We sell robotic lawn mowers online and need a wheel drive: motor and gearbox in one unit that bolts to the chassis and carries a rear wheel.
We will take 200,000 a year, two for each mower and the rest posted singly as spares.

1. Output: 3.5 N·m at 55 rpm, 4.5 N·m peak, both ways, from 18 V and about 32 W at running torque.
2. Load: each wheel is 240 mm across and carries 6 kg at rest. In a knock the drive must take 300 N across the middle of its stud together with 110 N sideways at the tread.
3. Wheel fit: a seat 47.5 mm across, 24 mm outside the chassis wall. M16 × 2 stud, 20 mm long, with a 15.2 mm centring neck. Two 4.5 mm peg holes, 30 mm apart.
4. Chassis fit: from outside through a 50 mm hole in a flat wall, at most 165 mm deep behind it with the cable's bend. Four 5 mm screws on 70 × 52.5 mm enter bosses 9.4 mm high; the pattern's middle lies 5.5 mm beside the axis. Two lug slots, 26 mm apart, lie on that side. One drive fits left and right.
5. Our main board has a three-phase output, 5 V and three digital position inputs, on one eight-way plug of 4.2 mm pitch. Lead at least 140 mm. Wheel travel must read in steps of 1 mm or finer.
6. Hose water and wet grass must not reach the gears or the chassis's inside.
7. At most 50 dB(A) at 1 m.
8. 3,000 running hours without new grease, in air up to 40 °C.
9. At most 0.9 kg.
10. Spares survive a 1 m drop in a plain carton, lose no loose parts, and cannot be fitted the wrong way round.
11. Target price 18 euros. The maker builds small motors and gearboxes. Its line does no shimming or matching of parts, and new tools must be few.

The designer's answer:

**What the wheel asks of the drive**

1. **Power.** 3.5 N·m at 55 rpm is 20.2 W. With 32 W supplied, the whole drive must be at least 63% efficient.

2. **Knock.** The 110 N at a 120 mm tread radius makes 13.2 N·m. The 300 N acts at the middle of the stud, 34 mm outside the wall. These two size the shaft and bearings; the 6 kg at rest is only 59 N.

**Getting 88:1 through a 50 mm hole**

3. **Planetary gears on the wheel's axis.** A worm at about 50% efficiency would need 40 W before motor losses. A 4:1 spur pair within 44 mm has a wheel of 17.6 mm radius, so one mesh carries 4.5 N·m / 17.6 mm = 256 N. Three planets on a 9 mm orbit carry 167 N each, or 83 N a mesh before friction.

4. **Three stages.** Two equal stages would need 9.4:1 each. With a 54-tooth ring that means a sun of 54 / 8.4 = 6.4 teeth, which is too few. Three stages give 5.5 × 4 × 4 = 88, all in module 0.5.

5. **Two slow stages share their tooling.** Both use 18-tooth suns and planets in one 54-tooth sintered barrel. The planets are 4.5 and 7 mm wide and come from one die with different fill. This serves the price and the wish for few tools. At the last stage the tooth root sees 83 N / (7 × 0.5 × 0.31) = 77 MPa, which suits hardened sintered steel. The flanks press at √(0.175 × 12.7 × 140,000 / 0.77) = 640 MPa, which needs that hardening. The model names only plain sintered steel yet; grade and hardness must be fixed.

6. **A plastic fast stage.** The pinion turns at 4,840 rpm, so most noise starts there. Acetal planets run in a PA6-GF30 ring gear. Their load at peak torque is about 8 N a mesh, or 8.4 / (5.3 × 0.5 × 0.3) = 11 MPa at the root; acetal yields at about 65. Wear against the glass-filled ring is to be tested. Steel sleeves carry the tie screws' preload through the plastic ring.

7. **Floating carriers.** The two inner carriers have no bearings; their suns settle between three planets. Thin steel washers keep the planets on their pins.

**Holding the wheel in a short nose**

8. **A needle bearing and a ball bearing.** Their centres are 10.6 mm apart. The moment about the ball bearing is 300 N × 33 mm + 13.2 N·m = 23.1 N·m. That puts 2.2 kN on the needles (static rating 6.4) and 1.9 kN on the 6001 (2.36). Two 6001 side by side would stand 8 mm apart, and the outer would see 2.9 kN. The ball bearing alone holds the shaft endwise.

9. **Output shaft.** Case-hardening steel 16MnCr5, with an 8 mm hexagon at each end. If the whole moment of 16 N·m reached the front hexagon, its drilled section would see about 315 MPa. The core yields at about 600, so it can carry that.

10. **Metal housing, plastic flange.** A moulded bore cannot hold the bearings' fits, so an A380 housing carries them. Casting the flange with it would double the flange's weight (2.7 against 1.36 g/cm³). The flange is therefore PA6-GF30, ribbed behind a 2.8 mm floor. Four 6 mm dogs on the housing pass the torque: 4.5 N·m / (4 × 16.4 mm) = 69 N each. Screws and washers bear on the dogs' metal ends.

11. **Hub.** Die-cast A380 with the stud in one piece. It slides onto a round and a hexagon of the shaft. An M4 screw inside the stud holds it.

**Keeping the lawn out**

12. **Three seals.** A lip seal runs on the ground shaft ahead of the bearings. A 1.5 mm O-ring seals housing to flange. A 2.5 mm O-ring lies in a 2 mm deep groove against the chassis wall, squeezed by 20%. Its 51 mm bore is stretched over a 52 mm wall, to keep it on in the post.

13. **Fit to the chassis.** Six ribs, 49.7 mm across, centre the drive in the hole. Two wedge lugs and the offset screws fix its way round. The flange is symmetrical about the line through the offset, so one drive serves both sides, turned over.

**A motor for the mower's bridge**

14. **Inner rotor.** The gears need 3.5 / (88 × 0.67) = 0.059 N·m. An outer rotor would shut the winding in and need a second shell. With the rotor inside, the stator is glued into the steel can, which takes the heat away. The stack is 40 mm long, with six slots, four poles and a 0.5 mm air gap.

15. **Winding.** Each tooth has 90 turns of 0.315 mm wire, about 9.5 m and 2.1 ohm. Opposite coils are in parallel and the phases in delta: 2.1 / 2 × 2/3 = 0.7 ohm between leads. At 1.8 A that loses 2.3 W cold. One wire runs round all six teeth and wraps the terminal pins on its way.

16. **No shims.** The end shield's lugs lie on notch floors in the can. That sets the wave washer behind the rear bearing at 0.9 mm.

17. **Sensing at the rotor.** Three Hall switches and four poles give 12 edges a turn, or 1,056 a wheel turn. No wire crosses a moving joint.

18. **Harness.** Three phase wires and five thin ones are crimped and tested apart. A keyed plug enters the board's header through a rubber grommet; its contacts take 3 A against a 2.3 A peak. The other end has the mower's 4.2 mm plug.

**Making**

- Die-cast, then machined: hub, bearing housing, motor plate.
- Sintered: barrel, carriers, steel planets, rotor core.
- Moulded: flange, plastic ring gear, acetal planets, insulators, board holder, rubber cap.
- Pressed from sheet: can, end shield, laminations, washers, cover disc.
- Headed and ground: output shaft. Turned and ground: rotor shaft. Hobbed: pinion.
- Wound in place: coils. Etched and assembled: sensor board.
- Bought: bearings, seals, dowels, magnets, screws, sleeves, connectors.

**Assembly and service**

1. Press the needle bearing into the housing. Fit ball bearing and circlip to the shaft, press them in, then add the seal.
2. Add the thin O-ring, barrel and flange; fit the flange screws, hub and hub screw.
3. Load the two slow stages with grease. Add the plastic ring gear and tighten four tie screws.
4. Load the fast stage and lay on the cover disc, which keeps grease out of the screw wells.
5. Build and test the stator with its board. Put rotor, then stator, into the can; add bearing, wave washer and shield, and roll the rim.
6. Fit cap and motor plate, enter the motor and fit four radial screws.
7. Plug in the harness and run the drive both ways.

The motor comes off by the four radial screws and the hub by one. The rolled can is not opened.

**Check against the brief**

- Torque, speed and input: 3.5 and 4.5 N·m, 55 rpm, 18 V × 1.8 A = 32.4 W by calculation. To be tested, since the gears' 67% is an estimate, and gears and copper (30.1 + 2.3 W) already use it all, with nothing left for iron losses. By this sum the 32 W is missed: the gears must reach 20.2 / (32 − 2.3) = 68%, and more by whatever the iron and warm copper take. A thinner grease is the first thing to try, and may cost noise and wear.
- Knock load: the bearings stay within their static ratings; the hub's seat on the shaft and the plastic flange are to be tested. The ball bearing is the weak spot, with a margin of only 1.2. The stud's thread relief sees 14 N·m / 206 mm³ = 68 MPa before notch and preload; the nut's torque must be worked out.
- Wheel fit: met, with a 47.5 mm seat at 24 mm, M16 × 2 stud 20 mm long, 15.2 mm neck and 4.5 mm holes 30 mm apart. The aluminium stud's thread needs a test of repeated tightening.
- Chassis fit: met, with screws on 70 × 52.5 mm, 5.5 mm off the axis, lugs 26 mm apart and 14.5 − 2.3 − 2.8 = 9.4 mm for the bosses. The fitted cap is 49.1 mm across, leaving under 0.5 mm a side. Depth is 131.5 mm, about 150 of the allowed 165 with the cable's bend.
- Both sides, one way round: met; turned half round, the screw holes miss by 11 mm.
- Main board and lead: met, with about 160 mm of lead for the 140 asked.
- Travel steps: met, 240π / 1,056 = 0.71 mm against 1 mm.
- Water, noise, 3,000 hours, heat at 40 °C and carton drop with nothing lost: to be tested.
- Mass: about 0.8 kg estimated, to be weighed.
- Price: not costed; it must be, against 18 euros, before release. The shared barrel and planet die, sintered gears and castings serve it.
- New tools: about 20 by the list above; the maker must say which it already has.
- There is no brake. The bridge must short the phases when parked, and the mower may still creep on a slope. The stop button switches the bridge off, which opens the phases and leaves only friction to hold the mower on a slope: holding after a stop is missed. Before release the bridge must be made to keep the phases shorted then too, with its three lower switches closed and the upper three open. The board is the buyer's, who must say whether it can do this while the button is pressed. The creep must be measured on the steepest lawn the mower is sold for.
- Neither change is in the model yet: it still lacks the thinner grease, or any other gain in the gears' efficiency, and a bridge that keeps the phases shorted after the stop button is pressed.

design.py (build123d, millimetres) builds the pieces and their assembly, and ends with product, the parts list, where each made piece names the folder of its shop programs. Its other words: bodies: what moves as one, the first standing still; joins: how the copies of a body hold; joints: a tree, each at 0 in the pose drawn; flexible: thin and springy; couples: gears, screws, belts and cables; cables: drawn only; order: each copy with the way it comes from, and how far; show: about six seconds of the product at work; stands: false if it is held, hung or bolted down; mounted: what a wall, door or bench holds; set: formed after fitting; part_of: the larger machine; in_place: wound, tied or threaded where it sits; carries: the load of its use; yearly: how many are made in a year; spec: the ratings, loads, sizes and flows of such a product; drives: what moves each axis; tools: tool points with their payload. Part 1 of 2:

FILE: design.py
"""Wheel drive of a robotic lawn mower: an 18 V brushless motor, three planetary stages (88:1), a chassis flange and a wheel hub."""

import math

from build123d import *


# Every piece is built along its own z, which lies along the product's x. A name that ends in _AT is a station
# on that axis, counted from the flange's back rim toward the motor. Angles about the axis run from +y to +z.

# Chassis flange
FLANGE_L, FLANGE_W, FLANGE_H, FLANGE_CORNER, FLANGE_EDGE = 86, 67, 14.5, 7, 1.5
FLANGE_OFFSET = 5.5  # the plate's middle lies beside the axis
FLANGE_WALL, FLANGE_FLOOR, DRAFT = 2.5, 2.8, 1
AXIS_HEIGHT = FLANGE_L / 2
MOUNT_W, MOUNT_L, MOUNT_HOLE = 52.5, 70, 5.5  # for four 5 mm screws; the chassis's bosses reach into the hollow and bear behind the pads
PAD_SUNK, PAD_REACH, PAD_CORNER, PAD_BLEND = 2.3, 7.6, 6, 0.6
COLLAR_D, COLLAR_BORE, COLLAR_H, COLLAR_BLEND = 59, 55.4, 8.5, 2.5
BULGE_D, SEAT_AT, NOTCH_W = 61.4, -2, 30  # the collar runs on through the plate and ends in the O-ring's groove, which the notch drains
LUG_SPAN, LUG_W, LUG_H, LUG_L, LUG_GROOVE = 26, 5, 3, 12.5, 2
FLANGE_WEB, SPIGOT_D, SPIGOT_END_AT, SOCKET_PLAY = 3, 45.6, 3.5, 0.1
RIB_W, RIB_SUNK, RIB_ANGLES = 1.6, 4.5, (0, 28, -28, 82, -82)
# The drive goes cap first through a hole in a flat chassis wall. The back rim lands on that wall and leaves the O-ring squeezed by a fifth
CHASSIS_HOLE, CHASSIS_PLAY, CENTRING_RIBS, CENTRING_L = 50, 0.3, 6, 2
ORING_BORE, ORING_CORD, GROOVE_D, GROOVE_W, GROOVE_WALL = 51, 2.5, 52, 3.3, 1.5
# The housing's four dogs pass the wheel's torque into slots of the web. Screws and wide washers are drawn down on the dogs' ends, metal on metal
DOG_R, DOG_D, DOG_SLOT, FLANGE_WASHER = 16.4, 6, (6.4, 6.1), (9, 3.2, 0.8)

# Wheel hub
HUB_AT, HUB_D, HUB_T = -24, 47.5, 2.6
SKIRT_L, SKIRT_WALL = 6, 2
STUD_D, STUD_PITCH, STUD_L, THREAD_L = 16, 2, 20, 12.5  # takes an ISO M16 x 2 wheel nut
STUD_CREST, STUD_ROOT, THREAD_FLAT, STUD_END = 15.8, 13.5, 0.4, 12.4  # 6g crest
NECK_D, NECK_FILLET, SHOULDER_D, SHOULDER_H = 15.2, 1.2, 21.5, 0.8
HUB_BORE, PEG_HOLE, PEG_SPAN = 7.5, 4.5, 30
# The hub slides onto the shaft's stub: a round centres it, a hexagon drives it, and a screw deep in the stud's bore holds it on the shoulder
STUB_D, STUB_L, STUB_HEX_L, HEX_AF, HEX_TURN, HUB_PLAY, HUB_LEAD = 9.5, 3, 6.3, 8, 30, 0.02, 0.3
HUB_SEAT_D, HUB_SEAT_DEEP, HUB_WELL_L, HUB_WEB = 13, 0.3, 10, 2
HUB_SCREW_D, HUB_SCREW_L, M4_HOLE, HUB_SCREW_TAP, HUB_SCREW_DRILL = 4, 10, 4.5, 8.2, 9.4  # ISO 4762 M4
HUB_RIBS, HUB_RIB_FROM, HUB_RIB_TO, HUB_RIB_W, HUB_RIB_H = 10, 13, 22.5, 1.1, 0.4
EJECTOR_D, EJECTOR_R, EJECTOR_DEEP, EJECTOR_ANGLES = 6, 18, 0.15, (36, 108, 216, 288)

# Gearing, run in 4 g of synthetic grease
MODULE, PRESSURE_ANGLE, RING_TEETH, PLANETS = 0.5, 20, 54, 3
PINION_TEETH, FAST_PLANET_TEETH, PINION_SHIFT = 12, 21, 0.3
SUN_TEETH = PLANET_TEETH = 18
THIN_SUN, THIN_STEEL, THIN_PLASTIC, THIN_RING = 0.05, 0.03, 0.05, 0.08  # shares of the backlash: suns, steel and plastic planets, ring gears
FAST_RATIO, SLOW_RATIO = 1 + RING_TEETH / PINION_TEETH, 1 + RING_TEETH / SUN_TEETH
RATIO, GEAR_EFFICIENCY = FAST_RATIO * SLOW_RATIO**2, 0.67
FAST_ORBIT, SLOW_ORBIT = MODULE * (PINION_TEETH + FAST_PLANET_TEETH) / 2, MODULE * (SUN_TEETH + PLANET_TEETH) / 2
WHEEL_TURN = 17 * 360 / RING_TEETH
PLASTIC_W, SECOND_W, STEEL_W, PLASTIC_BORE, STEEL_BORE = 6, 4.5, 7, 4.15, 4.1
PIN_D, SHORT_PIN_L, SECOND_PIN_L, LONG_PIN_L = 4, 10, 8, 12  # ISO 8734 m6 dowels, pressed through onto a flat anvil behind the plate
PIN_OVER, PIN_HOLE, PIN_LEAD = 0.008, 3.99, 0.3  # the middle of m6, in a hole reamed +0.008: 0.006 to 0.022 tight
CARRIER_D, CARRIER_BORE, CARRIER_PLAY, END_PLAY = 25.4, 2.2, 0.05, 0.1
CARRIER_1_T, CARRIER_2_T, CARRIER_3_T = (pin - planet - 2 * END_PLAY for pin, planet in ((SHORT_PIN_L, PLASTIC_W), (SECOND_PIN_L, SECOND_W), (LONG_PIN_L, STEEL_W)))
THRUST_D, THRUST_BORE, THRUST_T = 25.6, 10.4, 0.3
STAGE_GAP = THRUST_T + 2 * END_PLAY
CARRIER_3_AT = 4.6
CARRIER_2_AT = CARRIER_3_AT + LONG_PIN_L + STAGE_GAP
CARRIER_1_AT = CARRIER_2_AT + SECOND_PIN_L + STAGE_GAP
PINION_AT, PINION_W, PINION_BORE, PINION_LEAD = 30.2, 7, 3, 0.4
PINION_TIP = MODULE * (PINION_TEETH + 2 + 2 * PINION_SHIFT)

# Gear barrel and the plastic ring gear behind it
BARREL_AT, BARREL_D, BARREL_L = 3, 40, 21.8
TIE_R, TIE_HOLE, TIE_D, TIE_L = 17.1, 2.7, 2.5, 35  # ISO 4762 M2.5 screws
SLEEVE_D, SLEEVE_HOLE = 3.8, 3.77  # steel sleeves carry the tie screws' preload through the plastic to the barrel
PEG_D, PEG_L = 2.6, 2.5
ADAPTER_AT, ADAPTER_L = BARREL_AT + BARREL_L, 11.5
ADAPTER_TEETH_L, ADAPTER_MOUTH = 6.8, 28.5
WINDOW_W, WINDOW_L, WINDOW_R, WINDOW_CORNER = 5.4, 5, 14.8, 2.3
TAB_W, TAB_L, TAB_R = 10.2, 6.6, 17.5
COVER_D = 2 * TAB_R - 0.2  # a disc, nipped between ring gear and motor plate, shuts the grease off from windows and screw wells
CORE_OUT_R, CORE_OUT_ARC, CORE_OUT_DEEP = 15.5, 60, 8.5
RADIAL_Z, RADIAL_D, RADIAL_PITCH, RADIAL_L, RADIAL_HEAD = 3.1, 3, 0.5, 6, 5.5  # ISO 7046 M3 screws
RADIAL_HOLE, RADIAL_SINK, RADIAL_ANGLES = 3.2, 5.8, (45, 135, 225, 315)

# Output bearings and their housing
# 300 N at the stud together with 110 N at the tyre of a 240 wheel put 2.2 kN on the needles (static rating 6.4) and 1.9 kN on the balls (2.36).
NEEDLE_SEAT_D, RACE_D = 15.975, 11.995  # the HK1210 sits in an R6 seat and runs in grease on an h5 race; it leaves the shaft free endwise
NEEDLE_BEARING_BORE = 12  # shaft diameter, inside the needles
NEEDLE_BEARING_OD = 16  # outside diameter, once pressed in
NEEDLE_BEARING_L = 10  # width
NEEDLE_BEARING_NEEDLE = 1.5  # needle diameter
NEEDLE_BEARING_N = 22  # needles
NEEDLE_BEARING_WALL = 0.5  # cup wall
OUT_BEARING, OUT_SEAT_D = (12, 28, 8), 27.995  # 6001 with C3 play in a K7 seat; shut in by the housing's shoulder and the barrel, it holds the shaft both ways
JOURNAL_TIGHT = 0.005  # k5, under all three ball bearings
SEAL = (12, 19, 3)
HOUSING_AT, LOBES_AT, LOBE_D, HOUSING_BASE = -20.6, -10, 6.4, 4.3
NOSE_D, WAIST_D, LIP_BORE, LIP_T, CLIP_ROOM = 23, 32.6, 13.6, 1, 25.4  # seal and needle bearing stop on the two sides of the lip
HOUSING_L = BARREL_AT - HOUSING_AT
NEEDLE_AT, BALL_AT = HOUSING_AT + SEAL[2] + LIP_T, BARREL_AT - OUT_BEARING[2]
CLIP_T, CLIP_GROOVE, CLIP_SLOT = 1, 11.5, 1.1  # DIN 471 for a 12 shaft
GLAND_RING, GLAND_D, GLAND_W = (38, 1.5), 38.1, 2  # a step before the barrel holds the O-ring that seals the flange's socket
FLANGE_TAP, FLANGE_DRILL, TIE_TAP, TIE_DRILL = 8.2, 9.2, 7.6, 8.5
SHOULDER_AT = HUB_AT + HUB_T - HUB_SEAT_DEEP
SHAFT_AT, SHAFT_COLLAR_D, SHAFT_LEAD = SHOULDER_AT - STUB_L - STUB_HEX_L, 15, 0.3
JOURNAL_D = OUT_BEARING[0] + JOURNAL_TIGHT

# Motor plate
PLATE_AT, PLATE_D, PLATE_L = ADAPTER_AT + ADAPTER_L, 42.2, 11.2
PLATE_NOTCH_W, PLATE_NOTCH_L = 11, 7
PLATE_WEB, PLATE_HOLE, PILOT_PLAY, PILOT_L = 2.5, 9, 0.1, 7
MOTOR_SCREW_R, MOTOR_SCREW_GRIP, MOTOR_SCREW_WELL, M3_HOLE = 14, 3.3, 6.2, 3.4
PLATE_CORE = (11.2, 15.4, 19)  # radii of the pockets in its back
RADIAL_TAP, RADIAL_DRILL = 4.6, 5.4

# Motor can and end shield
CAN_AT, CAN_D, CAN_T, CAN_CORNER = PLATE_AT + PLATE_L, 44, 1, 2
CAN_BORE = CAN_D - 2 * CAN_T
ROTOR_BEARING, POCKET_D = (5, 16, 5), 16.02  # 625, a sliding fit in pockets that the last draw sizes
POCKET_L, POCKET_CORNER, POCKET_MOUTH, CAN_HOLE, CLINCH_HOLE = 6.5, 0.3, 1, 10, 4.2
# The shield's lugs lie on the floors of notches in the can's rim, which sets the wave washer; between them the rim is rolled over the shield
SHIELD_AT, SHIELD_D, SHIELD_LEAD = 123, CAN_BORE - 0.15, 0.3  # the rolling closes the rim on the shield's edge
RIM_NOTCH_ANGLES, RIM_NOTCH_W, RIM_NOTCH_PLAY, RIM_LIP = range(0, 360, 90), 6, 0.5, 0.8
RIM_AT = SHIELD_AT + CAN_T
STOP_ANGLES, STOP_L, STOP_W, STOP_DEEP = (90, 270), 2.4, 1.2, 0.6
LANCE_AT, LANCE_L, KEYWAY_D = 74, 6, 1.8  # a lance in the can keys the stator
WAVE_D, WAVE_BORE, WAVE_T, WAVE_FREE, WAVE_H = 15.6, 12.8, 0.2, 1.3, 0.9  # drawn at its free height; it presses 13 N as fitted
LABEL_AT, LABEL_L, LABEL_W, LABEL_CORNER, LABEL_T = 86.3, 30, 18, 1.5, 0.1

# Stator and rotor
STACK_AT, SHEETS, SHEET_T, SLOTS = 61, 80, 0.5, 6
STACK_L = SHEETS * SHEET_T
STATOR_D, STATOR_BORE, YOKE_R, SHOE_R, TOOTH_W, SLOT_MOUTH, SLOT_CORNER = 41.85, 21, 18.9, 11.9, 3.4, 2, 0.5
LINER_PLAY, LINER_WALL, LINER_L, LINER_MOUTH = 0.1, 1.1, 19.8, 3
INSULATOR_D, INSULATOR_BORE, INSULATOR_T, INSULATOR_H = 40.6, 22, 1.2, 4.8
RIM_WALL, GUARD_WALL, GUARD_ARC, KEY_W, KEY_H = 1.4, 1.4, 44, 3, 2
COIL_FROM, COIL_TO, COIL_BUILD, LEAD_D, WRAP_H = 13.1, 16.7, 2.9, 0.315, 0.7
# One wire is needle-wound round all six teeth, with four turns round a terminal pin between each two; the wraps are dip-soldered
TERMINAL_R, TERMINAL_D, TERMINAL_L, TERMINAL_HOLE, TERMINAL_SUNK = 19, 1, 13.5, 0.99, 2.4
POST_FROM, POST_W, POST_H = 17.8, 3.4, 3.2
TERMINAL_ANGLES = [(k + 0.5) * 360 / SLOTS for k in range(SLOTS)]
ROTOR_SHAFT_D, PINION_SEAT_D = 5.98, 3.015
CORE_SEAT_D, CORE_SEAT_L, CORE_STOP_D = 6.02, 10, 6.4  # the core slides along the shaft, and is pressed only onto this land
MAGNET_D, MAGNET_BORE, CORE_D, CORE_BORE = 20, 16, 15.9, 6
CORE_COLLAR_D, CORE_COLLAR_L, CORE_NOSE_D, CORE_NOSE_L = 19, 3, 11, 6.1
SENSOR_RING_L, SENSOR_RING_BORE = 3, 6.1
TORQUE_PER_AMP, RATED_AMPS, PEAK_AMPS, LOADED_RPM = 0.033, 1.8, 2.3, 4840  # N m at the rotor, on 18 V
FRONT_BEARING_AT = CAN_AT - POCKET_L + CAN_T
REAR_BEARING_AT = SHIELD_AT + POCKET_L - CAN_T - WAVE_H - ROTOR_BEARING[2]

# Hall board and its holder
HOLDER_AT = STACK_AT + STACK_L + INSULATOR_H
HOLDER_D, HOLDER_L, HOLDER_FLOOR, HOLDER_WALL, HOLDER_EYE = 41.7, 6.9, 1.3, 1.1, 23
BOSS_D, BOSS_HOLE, BOSS_R, BOSS_ANGLES = 4.6, 1.9, 13.8, (0, 120, 240)
GUIDE_D, GUIDE_BORE, GUIDE_MOUTH = 3.2, 1.2, 2.2  # funnelled tubes lead the terminal pins into the board's holes
BOARD_AT, BOARD_D, BOARD_EYE, BOARD_T = HOLDER_AT + HOLDER_L, 41, 8, 1.6
BOARD_SCREW_HOLE, TERMINAL_WAY, HEADER_HOLE = 2.4, 1.3, 1
SENSOR_R, SENSOR_ANGLES = 8.3, (30, 150, 270)  # over three slots of the stator

# The board's 2 x 4 header, and the harness's plug that goes into it through cap and shield
HEADER_R, HEADER_PITCH, HEADER_SIZE, HEADER_FLOOR, HEADER_PIN = 14.2, 2.5, (7.8, 13, 6), 1.2, 0.64
BOARD_PLUG, BOARD_PLUG_KEY, CONTACT_D, CONTACT_L, CRIMP_L = (5.8, 11, 12.5), 0.5, 2.1, 9.5, 4
NIB_Z, NIB_L, NIB_W, NIB_H = 1.2, 1.6, 2.4, 0.4
HEADER_AT = BOARD_AT + BOARD_T

# Rear cap
CAP_AT, CAP_D, CAP_L, CAP_STRETCH = 116.8, 48.6, 9.2, 0.6
GROMMET_SIZE, GROMMET_CORNER = (7.8, 13), 1
BARB_W, BARB_L, PLUG_GRIP = 0.5, 1.5, 0.1  # the grommet hooks behind the shield and hugs the board plug
DOME_WALL = 1.8  # a dome over the rear bearing's pocket

# Harness. The plug has the sizes of a 2 x 4 Mini-Fit receptacle.
PHASE_WIRE, SIGNAL_WIRE = 1.9, 1.4
PLUG_PITCH, PLUG_W, PLUG_H, PLUG_L, SILO, SILO_L = 4.2, 18, 9.6, 19.6, 3.7, 9.6
PLUG_PLACE, PLUG_YAW = (36.8, -82.2, PLUG_H / 2), 22
SOCKET_D, SOCKET_L, SOCKET_SUNK = 2.2, 14.5, 1
BUNDLE_D = 5.8
# net: colour, diameter, column and row in the board plug, place in the tie, column and row in the plug
WIRES = {
    "U": ("blue", PHASE_WIRE, (0, 0), (1.9, 0.3), (0, 1)),
    "V": ("white", PHASE_WIRE, (1, 0), (0.3, 1.9), (1, 0)),
    "W": ("yellow", PHASE_WIRE, (3, 0), (-1.6, 1.1), (2, 1)),
    "HALL_U": ("#37305c", SIGNAL_WIRE, (0, 1), (1.6, -1.5), (0, 0)),  # violet
    "HALL_V": ("grey", SIGNAL_WIRE, (1, 1), (0.3, -2.1), (1, 1)),
    "+5V": ("red", SIGNAL_WIRE, (2, 1), (0, -0.2), (2, 0)),
    "GND": ("black", SIGNAL_WIRE, (2, 0), (-1.1, -1.9), (3, 0)),
    "HALL_W": ("dark green", SIGNAL_WIRE, (3, 1), (-2, -0.8), (3, 1)),
}

UP = (Align.CENTER, Align.CENTER, Align.MIN)
DOWN = (Align.CENTER, Align.CENTER, Align.MAX)
OUTWARD = (Align.MIN, Align.CENTER)


def lean(length, angle=DRAFT):
    """How far a drafted wall moves over a length."""
    return length * math.tan(math.radians(angle))


def polar(radius, angle):
    return radius * math.cos(math.radians(angle)), radius * math.sin(math.radians(angle))


def section(points, rounds=()):
    """A half section for a revolve about z, from (r, z) corners; rounds lists (corner's index, radius)."""
    with BuildSketch(Plane.XZ) as half:
        with BuildLine():
            Polyline(*points, close=True)
        make_face()
        for index, radius in rounds:
            fillet(half.vertices().sort_by_distance((*points[index], 0))[0], radius)
    return half.sketch


def drafted(sketch, amount, angle, blend=0.0):
    """A sketch extruded along z, with walls that lean in by the angle (out, if it is negative); blend rounds its far end."""
    prisms = []
    for face in sketch.faces():
        prism = Solid.extrude(face, (0, 0, amount))
        walls = [wall for wall in prism.faces() if abs(wall.normal_at().Z) < 0.5]
        prism = prism.draft(walls, Plane.XY.offset(face.center().Z), angle if amount > 0 else -angle)
        prisms.append(prism.fillet(blend, prism.faces().sort_by(Axis.Z)[-(amount > 0)].edges()) if blend else prism)
    return prisms


def sector(inner, outer, arc, corner=0.0):
    """A piece of a ring, centred on +x."""
    with BuildSketch() as piece:
        with BuildLine():
            ThreePointArc(polar(inner, -arc / 2), (inner, 0), polar(inner, arc / 2))
            ThreePointArc(polar(outer, -arc / 2), (outer, 0), polar(outer, arc / 2))
            for side in (-1, 1):
                Line(polar(inner, side * arc / 2), polar(outer, side * arc / 2))
        make_face()
        if corner:
            fillet(piece.vertices(), corner)
    return piece.sketch


def tapped_hole(d, pitch, thread, drilled):
    """The room of a blind tapped hole that starts at z = 0 and runs to +z."""
    core = (d - pitch) / 2
    with BuildPart() as room:
        revolve(section([(0, 0), (d / 2, 0), (d / 2, thread), (core, thread), (core, drilled), (0, drilled + lean(core, 31))]), Axis.Z)
    return room.part


def hexagon(across_flats, turn=HEX_TURN):
    """A hexagon with a flat toward +x; unturned, it has a corner there."""
    with BuildSketch() as outline:
        RegularPolygon(across_flats / 2, 6, major_radius=False, rotation=turn)
    return outline.sketch


def gear(teeth, shift=0.0, thin=THIN_SUN, ring=False):
    """An involute outline with a tooth on +x and round roots; for a ring gear, the outline of its hollow."""
    alpha = math.radians(PRESSURE_ANGLE)
    pitch = MODULE * teeth / 2
    base, middle = pitch * math.cos(alpha), pitch + shift * MODULE
    thick = MODULE * (math.pi / 2 + 2 * shift * math.tan(alpha)) + (thin if ring else -thin)
    low, high = (middle - 0.8 * MODULE, middle + 1.2 * MODULE) if ring else (middle - 1.05 * MODULE, middle + MODULE)
    floor, crest = (low, middle + 1.38 * MODULE) if ring else (middle - 1.25 * MODULE, high)
    start = max(low, base)

    def half(radius):
        rolled = math.acos(min(base / radius, 1))
        return math.degrees(thick / (2 * pitch) + math.tan(alpha) - alpha - math.tan(rolled) + rolled)

    with BuildSketch() as outline:
        with BuildLine():
            for k in range(teeth):
                at, step = k * 360 / teeth, 360 / teeth
                for side in (-1, 1):
                    ThreePointArc(*[polar(r, at + side * half(r)) for r in (start, (start + high) / 2, high)])
                    if low < start:
                        Line(polar(low, at + side * half(low)), polar(start, at + side * half(low)))
                ThreePointArc(polar(high, at - half(high)), polar(crest, at), polar(high, at + half(high)))
                ThreePointArc(polar(low, at + half(low)), polar(floor, at + step / 2), polar(low, at + step - half(low)))
        make_face()
    return outline.sketch


# ---------------------------------------------------------------- flange and hub

MOUNT_HOLES = [(FLANGE_OFFSET + a * MOUNT_W / 2, b * MOUNT_L / 2) for a in (-1, 1) for b in (-1, 1)]
PAD_AT = PAD_SUNK - FLANGE_H
FLANGE_WEB_AT = LOBES_AT - FLANGE_WEB
FLANGE_EYE = NOSE_D + 1


def corner_pads(reach):
    """The four corners of the flange, from beyond its edge to a reach past each chassis screw."""
    size = 4 * reach
    with BuildSketch() as pads:
        with Locations(*[(u + math.copysign(size / 2 - reach, u), v + math.copysign(size / 2 - reach, v)) for u, v in MOUNT_HOLES]):
            RectangleRounded(size, size, PAD_CORNER + reach - PAD_REACH)
    return pads.sketch


def flange_centre():
    """Collar, trench, O-ring groove, web and gearbox socket: one folded wall."""
    top, face, trench = -FLANGE_H - COLLAR_H, -FLANGE_H, SEAT_AT - FLANGE_FLOOR
    socket, tube, groove, bore = BARREL_D / 2 + SOCKET_PLAY, SPIGOT_D / 2, GROOVE_D / 2, COLLAR_BORE / 2
    mouth, slope = socket + lean(SPIGOT_END_AT - LOBES_AT, 0.6), lean(-SEAT_AT, 2)
    corners = [
        (bore, top), (COLLAR_D / 2, top), (COLLAR_D / 2 + lean(COLLAR_H, 2), face - 0.6), (BULGE_D / 2, face), (BULGE_D / 2 - lean(FLANGE_H), 0),
        (groove + GROOVE_W + slope, 0), (groove + GROOVE_W, SEAT_AT), (groove, SEAT_AT), (groove - slope, 0),
        (groove - GROOVE_WALL, 0), (groove - GROOVE_WALL - slope, SEAT_AT), (tube, SEAT_AT), (tube - lean(CENTRING_L - SEAT_AT, 2), CENTRING_L), (tube - 1, SPIGOT_END_AT),
        (mouth + 0.4, SPIGOT_END_AT), (mouth, SPIGOT_END_AT - 0.6), (socket, LOBES_AT),
        (FLANGE_EYE / 2 + 0.3, LOBES_AT), (FLANGE_EYE / 2, LOBES_AT - 0.6), (FLANGE_EYE / 2, FLANGE_WEB_AT), (tube, FLANGE_WEB_AT),
        (tube + lean(trench - FLANGE_WEB_AT, 2), trench), (bore - lean(trench - top), trench),
    ]
    return section(corners, [(0, 0.4), (1, 0.6), (2, 1), (6, 0.3), (7, 0.3), (20, 1.5), (21, 0.8), (22, 0.8)])


def collar_blend():
    """The round between the collar and the plate's face; it runs out at the plate's edge and at the pads."""
    root, face = COLLAR_D / 2 + lean(COLLAR_H, 2) - 0.05, -FLANGE_H
    corners = [(root - 1, face + 0.5), (root - 1, face - 2 * COLLAR_BLEND), (root - lean(2 * COLLAR_BLEND, 3), face - 2 * COLLAR_BLEND), (root, face), (root + 2 * COLLAR_BLEND, face + 0.1),
               (root + 2 * COLLAR_BLEND, face + 0.5)]
    inset = FLANGE_EDGE + lean(FLANGE_H)
    with BuildPart() as blend:
        revolve(section(corners, [(3, COLLAR_BLEND)]), Axis.Z)
        with BuildSketch(Plane.XY.offset(face + 0.5), mode=Mode.PRIVATE) as flat:
            with Locations((FLANGE_OFFSET, 0)):
                Rectangle(FLANGE_W - 2 * inset, FLANGE_L - 2 * inset)
            add(corner_pads(PAD_REACH + lean(PAD_SUNK, 10) + PAD_BLEND), mode=Mode.SUBTRACT)
        add(drafted(flat.sketch, -3 * COLLAR_BLEND, 10), mode=Mode.INTERSECT)
    return blend.part


def pad_recess():
    """The room over the four sunk pads, with a round at the foot of each step."""
    with BuildSketch(Plane.XY.offset(-FLANGE_H)) as mouths:
        add(corner_pads(PAD_REACH + lean(PAD_SUNK, 10)))
    return drafted(mouths.sketch, PAD_SUNK, 10, blend=PAD_BLEND)


def make_flange():
    inside = (FLANGE_W - 2 * FLANGE_WALL, FLANGE_L - 2 * FLANGE_WALL, FLANGE_CORNER - FLANGE_WALL)
    with BuildPart() as flange:
        with BuildSketch(mode=Mode.PRIVATE) as outline:
            with Locations((FLANGE_OFFSET, 0)):
                RectangleRounded(FLANGE_W, FLANGE_L, FLANGE_CORNER)
        add(drafted(outline.sketch, -FLANGE_H, DRAFT))
        fillet(flange.faces().sort_by(Axis.Z)[0].edges(), FLANGE_EDGE)
        add(pad_recess(), mode=Mode.SUBTRACT)  # sunk pads for the chassis screws
        with Locations((0, 0, SEAT_AT)):  # the bulge on the narrow side
            Cone(BULGE_D / 2, BULGE_D / 2 + lean(FLANGE_H + SEAT_AT), FLANGE_H + SEAT_AT, align=DOWN)
        with BuildSketch(mode=Mode.PRIVATE) as hollow:  # the hollow back
            with Locations((FLANGE_OFFSET, 0)):
                RectangleRounded(*inside)
        add(drafted(hollow.sketch, FLANGE_FLOOR - FLANGE_H, DRAFT, blend=1), mode=Mode.SUBTRACT)
        with BuildSketch(Plane.XY.offset(PAD_AT)):  # the floor steps back under the pads
            add(corner_pads(PAD_REACH + FLANGE_WALL))
            with Locations((FLANGE_OFFSET, 0)):
                RectangleRounded(*inside, mode=Mode.INTERSECT)
        extrude(amount=FLANGE_FLOOR)
        for angle in RIB_ANGLES:  # ribs from the collar to the rim
            with BuildSketch(Plane.XY.offset(PAD_AT), mode=Mode.PRIVATE) as rib:
                Rectangle(FLANGE_L, RIB_W, rotation=angle, align=OUTWARD)
                with Locations((FLANGE_OFFSET, 0)):
                    Rectangle(FLANGE_W - FLANGE_WALL, FLANGE_L - FLANGE_WALL, mode=Mode.INTERSECT)
            add(drafted(rib.sketch, -RIB_SUNK - PAD_AT, DRAFT))
        Cylinder(COLLAR_D / 2 - 1, 2 * FLANGE_H, mode=Mode.SUBTRACT)
        revolve(flange_centre(), Axis.Z)
        add(collar_blend())
        with BuildSketch(Plane.XY.offset(SEAT_AT), mode=Mode.PRIVATE) as notch:  # the rim stops at the groove's floor beside the bulge
            with Locations((-FLANGE_W / 2, 0)):
                Rectangle(FLANGE_W / 2, NOTCH_W)
            Circle((GROOVE_D + GROOVE_W) / 2, mode=Mode.SUBTRACT)
        add(drafted(notch.sketch, -SEAT_AT, -3), mode=Mode.SUBTRACT)
        pilot, foot = (CHASSIS_HOLE - CHASSIS_PLAY) / 2, SPIGOT_D / 2 - 0.8
        with BuildSketch(Plane.XY.offset(SEAT_AT), mode=Mode.PRIVATE) as centring:  # ribs that centre the drive in the chassis's hole
            with PolarLocations(foot, CENTRING_RIBS, 180 / CENTRING_RIBS):
                Rectangle(pilot + lean(-SEAT_AT) - foot, RIB_W, align=OUTWARD)
        add(drafted(centring.sketch, CENTRING_L - SEAT_AT, DRAFT, blend=0.5))
        edge = FLANGE_OFFSET + FLANGE_W / 2
        for side in (-1, 1):  # channel-shaped wedge lugs that set the flange's way round
            with BuildSketch():
                with Locations((edge - 1, side * LUG_SPAN / 2)):
                    Rectangle(LUG_H + 1, LUG_W, align=OUTWARD)
            with BuildSketch(Plane.XY.offset(-LUG_L)):
                with Locations((edge - 1, side * LUG_SPAN / 2)):
                    Rectangle(1.3, LUG_W - 2 * lean(LUG_L), align=OUTWARD)
            loft(ruled=True)
            with BuildSketch(Plane.XY.offset(-FLANGE_WALL), mode=Mode.PRIVATE) as channel:
                with Locations((edge + 0.05, side * LUG_SPAN / 2)):
                    Rectangle(2 * LUG_H, LUG_GROOVE, align=OUTWARD)
            add(drafted(channel.sketch, FLANGE_WALL - FLANGE_H, -DRAFT), mode=Mode.SUBTRACT)
        with Locations(*MOUNT_HOLES):
            Hole(MOUNT_HOLE / 2)
        with BuildSketch(Plane.XY.offset(FLANGE_WEB_AT)):
            with PolarLocations(DOG_R, 4, 45):
                SlotOverall(*DOG_SLOT)
        extrude(amount=FLANGE_WEB, mode=Mode.SUBTRACT)
    return flange.part


def hub_disc():
    """The solid hub from its neck back: shoulder, ribbed wheel face and skirt."""
    rim, neck = HUB_D / 2, NECK_D / 2
    corners = [
        (0, THREAD_L - STUD_L), (neck, THREAD_L - STUD_L), (neck, -SHOULDER_H), (SHOULDER_D / 2 - 0.5, -SHOULDER_H), (SHOULDER_D / 2, 0),
        (rim, 0), (rim + lean(SKIRT_L, 2), SKIRT_L), (rim - SKIRT_WALL + lean(SKIRT_L, 4), SKIRT_L), (rim - SKIRT_WALL, HUB_T), (0, HUB_T),
    ]
    with BuildPart() as disc:
        revolve(section(corners, [(2, NECK_FILLET), (3, 0.8), (5, 0.5), (8, 1)]), Axis.Z)
        with BuildSketch(mode=Mode.PRIVATE) as ribs:  # ribs that bite into the wheel
            with PolarLocations(HUB_RIB_FROM, HUB_RIBS, 180 / HUB_RIBS):
                Rectangle(HUB_RIB_TO - HUB_RIB_FROM, HUB_RIB_W, align=OUTWARD)
        add(drafted(ribs.sketch, -HUB_RIB_H, 40))
        with BuildSketch(mode=Mode.PRIVATE) as seats:  # seats of the die's ejector pins
            with Locations(*[polar(EJECTOR_R, angle) for angle in EJECTOR_ANGLES]):
                Circle(EJECTOR_D / 2)
        add(drafted(seats.sketch, EJECTOR_DEEP, 20), mode=Mode.SUBTRACT)
        with BuildSketch(Plane.XY.offset(HUB_T), mode=Mode.PRIVATE) as holes:
            with PolarLocations(PEG_SPAN / 2, 2):
                Circle(PEG_HOLE / 2 + lean(HUB_T, 4))
        add(drafted(holes.sketch, -HUB_T, 4), mode=Mode.SUBTRACT)
    return disc.part


THREAD_DEEP = (STUD_CREST - STUD_ROOT) / 2
RELIEF_W = 1.5  # the threading tool runs out in it
HUB_SEAT_Z, HUB_WELL_Z = SHOULDER_AT - HUB_AT, HUB_WELL_L - STUD_L
HUB_FLOOR_Z, HUB_ROUND_Z, HUB_HEX_Z = HUB_WELL_Z + HUB_WEB, HUB_SEAT_Z - STUB_L - 0.3, SHAFT_AT - HUB_AT - 0.3  # chips of the broach curl up between hexagon and floor


def make_hub():
    tip, end, crest, root = -STUD_L, THREAD_L - STUD_L, STUD_CREST / 2, STUD_ROOT / 2
    corners = [(0, tip), (STUD_END / 2, tip), (crest, tip + crest - STUD_END / 2), (crest, end - RELIEF_W), (root - 0.05, end - RELIEF_W), (root - 0.05, end), (0, end)]
    well, stub = HUB_BORE / 2, STUB_D / 2
    bores = [
        (0, tip), (well + HUB_LEAD, tip), (well, tip + HUB_LEAD), (well, HUB_WELL_Z), (M4_HOLE / 2, HUB_WELL_Z), (M4_HOLE / 2, HUB_FLOOR_Z), (HEX_AF / 2, HUB_FLOOR_Z),
        (HEX_AF / 2, HUB_ROUND_Z), (stub, HUB_ROUND_Z), (stub, HUB_SEAT_Z - HUB_LEAD), (stub + HUB_LEAD, HUB_SEAT_Z), (HUB_SEAT_D / 2, HUB_SEAT_Z), (HUB_SEAT_D / 2, HUB_T), (0, HUB_T),
    ]
    mouth = THREAD_FLAT / 2 + lean(THREAD_DEEP + 0.1, 30)
    groove = section([(root, -THREAD_FLAT / 2), (crest + 0.1, -mouth), (crest + 0.1, mouth), (root, THREAD_FLAT / 2)])
    turn = Solid.sweep(groove.face(), Edge.make_helix(STUD_PITCH, STUD_PITCH, root), is_frenet=True)
    with BuildPart() as hub:
        revolve(section(corners), Axis.Z, 360)
        for k in range(-1, 6):
            with Locations(Location((0, 0, tip + (k + 0.25) * STUD_PITCH), 90)):
                add(turn, mode=Mode.SUBTRACT)
        add(hub_disc())
        revolve(section(bores), Axis.Z, mode=Mode.SUBTRACT)
        with BuildSketch(Plane.XY.offset(HUB_HEX_Z)):
            add(hexagon(HEX_AF + HUB_PLAY))
        extrude(amount=HUB_ROUND_Z - HUB_HEX_Z, mode=Mode.SUBTRACT)
    return hub.part


# ---------------------------------------------------------------- output shaft and its housing

NEEDLE_Z, BALL_Z, LOBES_Z = NEEDLE_AT - HOUSING_AT, BALL_AT - HOUSING_AT, LOBES_AT - HOUSING_AT
ROOM_Z = NEEDLE_Z + NEEDLE_BEARING_L + 0.2
GLAND_Z, SEAT_LEAD = HOUSING_L - GLAND_W, 0.4


def housing_body():
    """The bearing housing as a solid casting: nose, waist with eight screw lobes, base, dogs and pegs."""
    base = HOUSING_L - HOUSING_BASE
    outer, nose, waist = BARREL_D / 2, NOSE_D / 2, WAIST_D / 2
    corners = [
        (0, 0), (nose - 0.4, 0), (nose, 0.4), (nose + lean(LOBES_Z), LOBES_Z), (waist, LOBES_Z), (waist + lean(base - LOBES_Z, 1.5), base),
        (outer - lean(GLAND_Z - base, 2), base), (outer, GLAND_Z), (GLAND_D / 2 + lean(GLAND_W), GLAND_Z), (GLAND_D / 2, HOUSING_L), (0, HOUSING_L),
    ]
    with BuildPart() as body:
        revolve(section(corners, [(3, 0.5), (5, 1)]), Axis.Z)
        with BuildSketch(Plane.XY.offset(base), mode=Mode.PRIVATE) as lobe_outline:
            with PolarLocations(DOG_R - 1, 8):
                SlotCenterToCenter(2, LOBE_D + 2 * lean(base - LOBES_Z, 1.5))
            Circle(nose + 2, mode=Mode.SUBTRACT)
        add(drafted(lobe_outline.sketch, LOBES_Z - base, 1.5))
        with BuildSketch(Plane.XY.offset(HOUSING_L), mode=Mode.PRIVATE) as pegs:  # pegs that centre the barrel and take its torque
            with PolarLocations(TIE_R, 4, 45):
                Circle(PEG_D / 2)
        add(drafted(pegs.sketch, PEG_L, 3))
        with BuildSketch(Plane.XY.offset(LOBES_Z), mode=Mode.PRIVATE) as dogs:
            with PolarLocations(DOG_R, 4, 45):
                Circle(DOG_D / 2)
        add(drafted(dogs.sketch, -FLANGE_WEB, 3))
    return body.part


def make_bearing_housing():
    seal, lip, needle, room, ball = SEAL[1] / 2, LIP_BORE / 2, NEEDLE_SEAT_D / 2, CLIP_ROOM / 2, OUT_SEAT_D / 2
    bores = [
        (0, 0), (seal + SEAT_LEAD, 0), (seal, SEAT_LEAD), (seal, SEAL[2]), (lip, SEAL[2]), (lip, NEEDLE_Z), (needle, NEEDLE_Z),
        (needle, ROOM_Z - SEAT_LEAD), (needle + SEAT_LEAD, ROOM_Z), (room, ROOM_Z), (room, BALL_Z), (ball, BALL_Z),
        (ball, HOUSING_L - SEAT_LEAD), (ball + SEAT_LEAD, HOUSING_L), (0, HOUSING_L),
    ]
    for_flange, for_tie = tapped_hole(3, 0.5, FLANGE_TAP, FLANGE_DRILL), tapped_hole(TIE_D, 0.45, TIE_TAP, TIE_DRILL)
    with BuildPart() as housing:
        add(housing_body())
        revolve(section(bores), Axis.Z, mode=Mode.SUBTRACT)
        with Locations((0, 0, LOBES_Z - FLANGE_WEB)), PolarLocations(DOG_R, 4, 45):
            add(for_flange, mode=Mode.SUBTRACT)
        with Locations(Location((0, 0, HOUSING_L), (180, 0, 0))), PolarLocations(TIE_R, 4):
            add(for_tie, mode=Mode.SUBTRACT)
    return housing.part


RACE_Z, CLIP_Z, COLLAR_Z, DRIVE_Z = (at - SHAFT_AT for at in (SHOULDER_AT, BALL_AT - CLIP_SLOT, BARREL_AT, CARRIER_3_AT))
SHAFT_L = DRIVE_Z + CARRIER_3_T - 2 * END_PLAY
HEX_CORNERS = 9.2  # the die leaves the hexagons' corners a little round


def make_output_shaft():
    corner, stub, race, groove, journal, collar = (d / 2 for d in (HEX_CORNERS, STUB_D - HUB_PLAY, RACE_D, CLIP_GROOVE, JOURNAL_D, SHAFT_COLLAR_D))
    tip = HEX_AF / 2 - SHAFT_LEAD
    corners = [
        (0, 0), (tip, 0), (corner, corner - tip), (corner, STUB_HEX_L), (stub, STUB_HEX_L + SHAFT_LEAD), (stub, RACE_Z), (race - SHAFT_LEAD, RACE_Z), (race, RACE_Z + 0.8),
        (race, CLIP_Z), (groove, CLIP_Z), (groove, CLIP_Z + CLIP_SLOT), (journal, CLIP_Z + CLIP_SLOT), (journal, COLLAR_Z), (collar, COLLAR_Z), (collar, DRIVE_Z),
        (corner, DRIVE_Z), (corner, SHAFT_L + tip - corner), (tip, SHAFT_L), (0, SHAFT_L),
    ]
    thread = tapped_hole(HUB_SCREW_D, 0.7, HUB_SCREW_TAP, HUB_SCREW_DRILL)
    with BuildPart() as shaft:
        revolve(section(corners, [(5, 0.25)]), Axis.Z)
        for z, length in ((0, STUB_HEX_L), (DRIVE_Z, SHAFT_L - DRIVE_Z)):  # hexagons for the hub and the output carrier
            with BuildSketch(Plane.XY.offset(z)):
                Circle(HEX_CORNERS)
                add(hexagon(HEX_AF, 0), mode=Mode.SUBTRACT)
            extrude(amount=length, mode=Mode.SUBTRACT)
        add(thread, mode=Mode.SUBTRACT)
    return shaft.part


def ring(outer, bore, length):
    with BuildPart() as plain:
        Cylinder(outer / 2, length, align=UP)
        Hole(bore / 2)
    return plain.part


# ---------------------------------------------------------------- planetary stages


def barrel_outline():
    with BuildSketch() as outline:
        Circle(BARREL_D / 2)
        add(gear(RING_TEETH, thin=THIN_RING, ring=True), rotation=180 / RING_TEETH, mode=Mode.SUBTRACT)
        with PolarLocations(TIE_R, 8):  # tie screws and pegs take turns
            Circle(TIE_HOLE / 2, mode=Mode.SUBTRACT)
    return outline.sketch


def make_gear_barrel():
    with BuildPart() as barrel:
        extrude(barrel_outline(), BARREL_L, dir=(0, 0, 1))
    return barrel.part


def adapter_radius(z):
    return BARREL_D / 2 - lean(z, 0.55)


def adapter_moulding():
    """The plastic ring gear before its tabs are drilled."""
    end, plain, recess = ADAPTER_L + TAB_L, ADAPTER_L - ADAPTER_TEETH_L, ADAPTER_L - THRUST_T
    wall = [
        (0, 0), (adapter_radius(0), 0), (adapter_radius(end), end), (TAB_R + lean(TAB_L) + 0.4, end), (TAB_R + lean(TAB_L), end - 0.6),
        (TAB_R, recess), (0, recess),
    ]
    with BuildPart() as adapter:
        revolve(section(wall), Axis.Z)
        with BuildSketch(Plane.XY.offset(ADAPTER_L), mode=Mode.PRIVATE) as gaps:  # the gaps between the four tabs
            with PolarLocations(TAB_W / 2 * math.sqrt(2), 4):
                Rectangle(BARREL_D / 2, BARREL_D / 2, rotation=-45, align=(Align.MIN, Align.MIN))
        add(drafted(gaps.sketch, TAB_L, -DRAFT), mode=Mode.SUBTRACT)
        with BuildSketch():
            add(gear(RING_TEETH, -PINION_SHIFT, THIN_RING, ring=True))
        extrude(amount=ADAPTER_L, mode=Mode.SUBTRACT)
        Cone(ADAPTER_MOUTH / 2 + lean(plain, 2), ADAPTER_MOUTH / 2, plain, align=UP, mode=Mode.SUBTRACT)
        with BuildSketch(Plane.XY.offset(ADAPTER_L - WINDOW_L), mode=Mode.PRIVATE) as windows:  # windows for the tie screws' heads
            with PolarLocations(WINDOW_R, 4):
                RectangleRounded(2 * WINDOW_W, WINDOW_W, WINDOW_CORNER, align=OUTWARD)
        add(drafted(windows.sketch, WINDOW_L, -0.6), mode=Mode.SUBTRACT)
        with BuildSketch(Plane.XY.offset(recess), mode=Mode.PRIVATE) as slots:  # slots that keep the wall even
            with PolarLocations(0, 4, 45):
                add(sector(CORE_OUT_R, TAB_R, CORE_OUT_ARC))
        add(drafted(slots.sketch, THRUST_T - CORE_OUT_DEEP, DRAFT), mode=Mode.SUBTRACT)
        with PolarLocations(TIE_R, 4):
            Cylinder(SLEEVE_HOLE / 2, ADAPTER_L, align=UP, mode=Mode.SUBTRACT)
        with BuildSketch(mode=Mode.PRIVATE) as pegs:
            with PolarLocations(TIE_R, 4, 45):
                Circle(PEG_D / 2)
        add(drafted(pegs.sketch, -PEG_L, 2))
    return adapter.part


RADIAL_FACE = adapter_radius(ADAPTER_L + RADIAL_Z)


def radial_plane(radius, angle, z):
    """A plane on a cylinder's side, its normal pointing outward."""
    return Plane((*polar(radius, angle), z), x_dir=(0, 0, 1), z_dir=(*polar(1, angle), 0))


def make_plastic_ring_gear():
    with BuildPart() as adapter:
        add(adapter_moulding())
        with Locations(*[radial_plane(RADIAL_FACE, angle, ADAPTER_L + RADIAL_Z) for angle in RADIAL_ANGLES]):
            CounterSinkHole(RADIAL_HOLE / 2, RADIAL_SINK / 2, depth=4, counter_sink_angle=90)
    return adapter.part


def carrier_plate(orbit, thickness):
    """A plate from z = 0 up, with a led-in hole for each planet's pin."""
    with BuildPart() as plate:
        Cylinder(CARRIER_D / 2, thickness, align=UP)
        with Locations((0, 0, thickness)), PolarLocations(orbit, PLANETS):
            CounterSinkHole(PIN_HOLE / 2, PIN_HOLE / 2 + PIN_LEAD, counter_sink_angle=90)
    return plate.part


def sun_carrier(orbit, thickness, planet_width):
    """A carrier plate with the next stage's sun below it."""
    with BuildPart() as carrier:
        add(carrier_plate(orbit, thickness))
        with BuildSketch():
            add(gear(SUN_TEETH))
        extrude(amount=-planet_width - STAGE_GAP)
        Hole(CARRIER_BORE / 2)
    return carrier.part


def make_first_carrier():
    return sun_carrier(FAST_ORBIT, CARRIER_1_T, SECOND_W)


def make_second_carrier():
    return sun_carrier(SLOW_ORBIT, CARRIER_2_T, STEEL_W)


def make_output_carrier():
    """It slips onto the shaft's hexagon and lies on its collar. A flat faces each pin, which leaves the most metal there."""
    with BuildPart() as carrier:
        add(carrier_plate(SLOW_ORBIT, CARRIER_3_T))
        extrude(hexagon(HEX_AF + CARRIER_PLAY), CARRIER_3_T, mode=Mode.SUBTRACT)
        chamfer(carrier.faces().sort_by(Axis.Z)[0].edges().filter_by(GeomType.LINE), PIN_LEAD)
    return carrier.part


def spur(outline, width, bore):
    with BuildPart() as wheel:
        extrude(outline, width, dir=(0, 0, 1))
        Hole(bore / 2)
    return wheel.part


def make_first_planet():
    return spur(gear(FAST_PLANET_TEETH, -PINION_SHIFT, THIN_PLASTIC), PLASTIC_W, PLASTIC_BORE)


def make_second_planet():
    return spur(gear(PLANET_TEETH, thin=THIN_STEEL), SECOND_W, STEEL_BORE)


def make_steel_planet():
    return spur(gear(PLANET_TEETH, thin=THIN_STEEL), STEEL_W, STEEL_BORE)


def make_pinion():
    tip = PINION_TIP / 2
    with BuildPart() as pinion:
        add(spur(gear(PINION_TEETH, PINION_SHIFT), PINION_W, PINION_BORE))
        revolve(section([(tip - PINION_LEAD, 0), (tip + 1, 0), (tip + 1, PINION_LEAD + 1)]), Axis.Z, mode=Mode.SUBTRACT)  # leads the teeth into mesh
    return pinion.part


def make_thrust_washer():
    return ring(THRUST_D, THRUST_BORE, THRUST_T)


def make_cover_disc():
    return ring(COVER_D, PLATE_HOLE, THRUST_T)


# ---------------------------------------------------------------- motor

PILOT_D = POCKET_D + 2 * CAN_T + PILOT_PLAY
PILOT_LEAD = 0.8
NOTCH_R, RADIAL_FROM = TAB_R - 0.02, TAB_R + 0.1


def plate_body():
    """The motor plate as cast, without its middle bore."""
    tube, rib, rim = PLATE_CORE
    with BuildPart() as plate:
        Cone(PLATE_D / 2 - lean(PLATE_L), PLATE_D / 2, PLATE_L, align=UP)
        with BuildSketch(Plane.XY.offset(PLATE_NOTCH_L), mode=Mode.PRIVATE) as notches:  # notches for the ring gear's tabs
            with PolarLocations(TAB_R - 3, 4, 45):
                Rectangle(PLATE_NOTCH_W, PLATE_NOTCH_W - 2 * lean(PLATE_NOTCH_L, 1.5), align=OUTWARD)
            Circle(NOTCH_R + lean(PLATE_NOTCH_L), mode=Mode.SUBTRACT)
        add(drafted(notches.sketch, -PLATE_NOTCH_L, -DRAFT), mode=Mode.SUBTRACT)
        with BuildSketch(Plane.XY.offset(PLATE_L), mode=Mode.PRIVATE) as pockets:  # pockets that keep the wall even
            with PolarLocations(0, 2, 90):
                add(sector(tube, rib, 136, corner=1.5))
        add(drafted(pockets.sketch, RADIAL_Z + RADIAL_D - PLATE_L, 4, blend=0.6), mode=Mode.SUBTRACT)
        with BuildSketch(Plane.XY.offset(PLATE_L), mode=Mode.PRIVATE) as deep:
            with PolarLocations(0, 2, 90):
                add(sector(tube + 0.2, rim, 42, corner=1.5))
        add(drafted(deep.sketch, PLATE_WEB - PLATE_L, 3, blend=0.6), mode=Mode.SUBTRACT)
        with BuildSketch(Plane.XY.offset(PLATE_L - MOTOR_SCREW_GRIP), mode=Mode.PRIVATE) as wells:  # wells for the motor screws
            with PolarLocations(MOTOR_SCREW_R, 2):
                Circle(MOTOR_SCREW_WELL / 2)
        add(drafted(wells.sketch, MOTOR_SCREW_GRIP - PLATE_L, -3), mode=Mode.SUBTRACT)
        with Locations((0, 0, PLATE_L - MOTOR_SCREW_GRIP)), PolarLocations(MOTOR_SCREW_R, 2):
            Cone(M3_HOLE / 2, M3_HOLE / 2 + lean(MOTOR_SCREW_GRIP, 4), MOTOR_SCREW_GRIP, align=UP, mode=Mode.SUBTRACT)
    return plate.part


def plate_room():
    """The cast part of the motor plate's middle, as (r, z) from the pinion's hole to the pilot's floor."""
    return [(0, 0), (PLATE_HOLE / 2, 0), (PLATE_HOLE / 2 + lean(PLATE_WEB, 5), PLATE_WEB), (PILOT_D / 2 - 1, PLATE_WEB), (PILOT_D / 2 - 0.7, PLATE_L - PILOT_L)]


def make_motor_plate():
    pilot = PILOT_D / 2
    bore = [*plate_room(), (pilot, PLATE_L - PILOT_L), (pilot, PLATE_L - PILOT_LEAD), (pilot + PILOT_LEAD, PLATE_L), (0, PLATE_L)]
    hole = tapped_hole(RADIAL_D, RADIAL_PITCH, RADIAL_TAP, RADIAL_DRILL)
    with BuildPart() as plate:
        add(plate_body())
        revolve(section(bore), Axis.Z, mode=Mode.SUBTRACT)
        with Locations(*[radial_plane(RADIAL_FROM, angle, RADIAL_Z).reverse() for angle in RADIAL_ANGLES]):
            add(hole, mode=Mode.SUBTRACT)
    return plate.part


def pocket_section(rim, rounds=()):
    """Section of a drawn sheet with its face on z = 0 and a bearing pocket toward -z; rim lists the corners of its outer part."""
    seat, t = POCKET_D / 2, CAN_T
    corners = [(seat, t), (seat, t - POCKET_L), (0, t - POCKET_L), (0, -POCKET_L), (seat + t, -POCKET_L), (seat + t, 0), *rim]
    return section(corners, [(0, POCKET_MOUTH + t), (1, POCKET_CORNER), (4, POCKET_CORNER + t), (5, POCKET_MOUTH), *[(6 + k, radius) for k, radius in rounds]])


def drawn_cup(length):
    return pocket_section([(CAN_D / 2, 0), (CAN_D / 2, length), (CAN_BORE / 2, length), (CAN_BORE / 2, CAN_T)], [(0, CAN_CORNER), (3, CAN_CORNER - CAN_T)])


CAN_WALL_L = SHIELD_AT - CAN_AT


def rim_notches():
    with BuildPart() as notches:
        with BuildSketch(Plane.XY.offset(CAN_WALL_L - CAN_T)):
            for angle in RIM_NOTCH_ANGLES:
                Rectangle(CAN_D, RIM_NOTCH_W, rotation=angle, align=OUTWARD)
        extrude(amount=4 * CAN_T)
    return notches.part


def can_shell(length):
    """The can as it leaves the press."""
    notches = rim_notches()
    with BuildPart() as shell:
        revolve(drawn_cup(length), Axis.Z)
        Hole(CAN_HOLE / 2)
        with PolarLocations(MOTOR_SCREW_R, 2):
            Hole(CLINCH_HOLE / 2)
        add(notches, mode=Mode.SUBTRACT)
    return shell.part


def make_motor_can():
    outer, lip, top = CAN_D / 2, CAN_BORE / 2 - RIM_LIP, RIM_AT - CAN_AT
    rim = section([(lip, CAN_WALL_L), (outer, CAN_WALL_L), (outer, top), (lip, top)], [(2, 0.9 * CAN_T)])
    dents = [(angle, STACK_AT - STOP_L, STOP_L) for angle in STOP_ANGLES] + [(0, LANCE_AT, LANCE_L)]  # two stop the stator, the long one keys it
    with BuildPart() as can:
        add(can_shell(CAN_WALL_L))
        revolve(rim, Axis.Z)
        add(rim_notches(), mode=Mode.SUBTRACT)
        for angle, at, length in dents:
            for radius, mode in ((CAN_BORE / 2 + 0.1, Mode.ADD), (outer + 0.1, Mode.SUBTRACT)):
                with Locations(radial_plane(radius, angle, at - CAN_AT + length / 2)):
                    Box(length, STOP_W, STOP_DEEP + 0.1, align=DOWN, mode=mode)
    return can.part

def grommet_outline(more=0.0):
    with BuildSketch() as outline:
        with Locations((-HEADER_R, 0)):
            RectangleRounded(GROMMET_SIZE[0] + 2 * more, GROMMET_SIZE[1] + 2 * more, GROMMET_CORNER + more)
    return outline.sketch


def make_end_shield():
    rim = SHIELD_D / 2
    with BuildPart() as shield:
        revolve(pocket_section([(rim, 0), (rim, CAN_T - SHIELD_LEAD), (rim - SHIELD_LEAD, CAN_T)]), Axis.Z)
        with BuildSketch():  # lugs
            for angle in RIM_NOTCH_ANGLES:
                Rectangle(CAN_D, RIM_NOTCH_W - RIM_NOTCH_PLAY, rotation=angle, align=OUTWARD)
            Circle(CAN_D / 2, mode=Mode.INTERSECT)
            Circle(rim - 1, mode=Mode.SUBTRACT)
        extrude(amount=CAN_T)
        extrude(grommet_outline(), CAN_T + 1, both=True, mode=Mode.SUBTRACT)
    return shield.part


def slot_outline(inset):
    """The winding slot between the teeth at -30 and +30 degrees."""
    with BuildSketch() as slot:
        add(sector(SHOE_R + inset, YOKE_R - inset, 360 / SLOTS))
        for side in (-1, 1):
            Rectangle(STATOR_D, TOOTH_W + 2 * inset, rotation=side * 180 / SLOTS, mode=Mode.SUBTRACT)
        fillet(slot.vertices(), SLOT_CORNER)
    return slot.sketch


def slot_mouth(width):
    with BuildSketch() as mouth:
        Rectangle((SHOE_R + YOKE_R) / 2, width, align=OUTWARD)
    return mouth.sketch


def make_lamination():
    with BuildPart() as lamination:
        with BuildSketch():
            Circle(STATOR_D / 2)
            Circle(STATOR_BORE / 2, mode=Mode.SUBTRACT)
            with PolarLocations(0, SLOTS, 180 / SLOTS):
                add(slot_outline(0) + slot_mouth(SLOT_MOUTH), mode=Mode.SUBTRACT)
            with Locations((STATOR_D / 2, 0)):
                Circle(KEYWAY_D / 2, mode=Mode.SUBTRACT)
        extrude(amount=SHEET_T)
    return lamination.part


def make_insulator():
    """An end plate from z = 0 up, with guards for the coil heads and posts for the terminal pins; six liners reach down to the stack's middle."""
    opening = slot_outline(LINER_PLAY + LINER_WALL) + slot_mouth(LINER_MOUTH)
    with BuildPart() as insulator:
        with BuildSketch():
            Circle(INSULATOR_D / 2)
            Circle(INSULATOR_BORE / 2, mode=Mode.SUBTRACT)
            with PolarLocations(0, SLOTS, 180 / SLOTS):
                add(opening, mode=Mode.SUBTRACT)
        extrude(amount=INSULATOR_T)
        with BuildSketch(mode=Mode.PRIVATE) as liners:
            with PolarLocations(0, SLOTS, 180 / SLOTS):
                add(slot_outline(LINER_PLAY) - opening)
        add(drafted(liners.sketch, -LINER_L, 0.56))
        with BuildSketch(Plane.XY.offset(INSULATOR_T), mode=Mode.PRIVATE) as guards:
            Circle(INSULATOR_D / 2)
            Circle(INSULATOR_D / 2 - RIM_WALL, mode=Mode.SUBTRACT)
            with PolarLocations(POST_FROM, SLOTS, 180 / SLOTS):
                Rectangle(RIM_WALL, POST_W, align=OUTWARD)
            with PolarLocations(0, SLOTS):
                Rectangle(INSULATOR_D, KEY_W, align=OUTWARD, mode=Mode.SUBTRACT)
                add(sector(INSULATOR_BORE / 2, INSULATOR_BORE / 2 + GUARD_WALL, GUARD_ARC))
        add(drafted(guards.sketch, INSULATOR_H - INSULATOR_T, DRAFT))
        with BuildSketch(Plane.XY.offset(POST_H), mode=Mode.PRIVATE) as gaps:  # the rim steps down to each post, for the winding needle
            with PolarLocations(POST_FROM - 1, SLOTS, 180 / SLOTS):
                Rectangle(2 * POST_W, POST_W + 1, align=OUTWARD)
        add(drafted(gaps.sketch, INSULATOR_H, -DRAFT), mode=Mode.SUBTRACT)
        with Locations((0, 0, POST_H)), PolarLocations(TERMINAL_R, SLOTS, 180 / SLOTS):
            Cylinder(TERMINAL_HOLE / 2, TERMINAL_SUNK, align=DOWN, mode=Mode.SUBTRACT)
    return insulator.part


def make_coil():
    """90 turns round the tooth on +x; z = 0 is the stack's front face. Each end runs to the nearest terminal pin and is wrapped round it."""
    across, along = TOOTH_W + 2 * (LINER_PLAY + LINER_WALL), STACK_L + 2 * INSULATOR_T
    with BuildPart() as coil:
        with BuildSketch(Plane.YZ.offset(COIL_FROM)):
            with Locations((0, STACK_L / 2)):
                RectangleRounded(across + 2 * COIL_BUILD, along + 2 * COIL_BUILD, COIL_BUILD)
                Rectangle(across, along, mode=Mode.SUBTRACT)
        extrude(amount=COIL_TO - COIL_FROM)
        for level, side in enumerate((-1, 1)):
            wrap = Vector(*polar(TERMINAL_R, side * TERMINAL_ANGLES[0]), STACK_L + POST_H + (level + 0.5) * WRAP_H)
            head = Vector(COIL_TO - 0.5, side * across / 3, STACK_L + POST_H + WRAP_H / 2)
            with BuildSketch(Plane(head, z_dir=wrap - head)):
                Circle(LEAD_D / 2)
            extrude(amount=(wrap - head).length)
            with Locations(wrap):
                Cylinder(TERMINAL_D / 2 + LEAD_D, WRAP_H)
                Cylinder(TERMINAL_D / 2, WRAP_H, mode=Mode.SUBTRACT)
    return coil.part


def rotor_shaft_profile(stock=0.0):
    """(r, z) along the rotor shaft from the pinion's end, with grinding stock if asked."""
    seat, journal, stop, land, body = (d / 2 + stock for d in (PINION_SEAT_D, ROTOR_BEARING[0] + JOURNAL_TIGHT, CORE_STOP_D, CORE_SEAT_D, ROTOR_SHAFT_D))
    front, back = FRONT_BEARING_AT + ROTOR_BEARING[2] - PINION_AT, REAR_BEARING_AT - PINION_AT
    core, end = STACK_AT - CORE_COLLAR_L - PINION_AT, back + ROTOR_BEARING[2]
    return [
        (seat - 0.3, 0), (seat, 0.3), (seat, PINION_W), (journal - 0.3, PINION_W), (journal, PINION_W + 0.3), (journal, front), (stop, front),
        (stop, core), (land, core), (land, core + CORE_SEAT_L), (body, core + CORE_SEAT_L + 1),
        (body, back), (journal, back), (journal, end - 0.3), (journal - 0.3, end),
    ]


def make_rotor_shaft():
    profile = rotor_shaft_profile()
    with BuildPart() as shaft:
        revolve(section([(0, 0), *profile, (0, profile[-1][1])]), Axis.Z)
    return shaft.part


def make_rotor_core():
    """The collar, which stops the magnet, stands on z = 0; body and nose hang below it."""
    with BuildPart() as core:
        Cylinder(CORE_COLLAR_D / 2, CORE_COLLAR_L, align=UP)
        Cylinder(CORE_D / 2, STACK_L, align=DOWN)
        Cylinder(CORE_NOSE_D / 2, STACK_L + CORE_NOSE_L, align=DOWN)
        Hole(CORE_BORE / 2)
    return core.part


TERMINALS = [polar(TERMINAL_R, angle) for angle in TERMINAL_ANGLES]
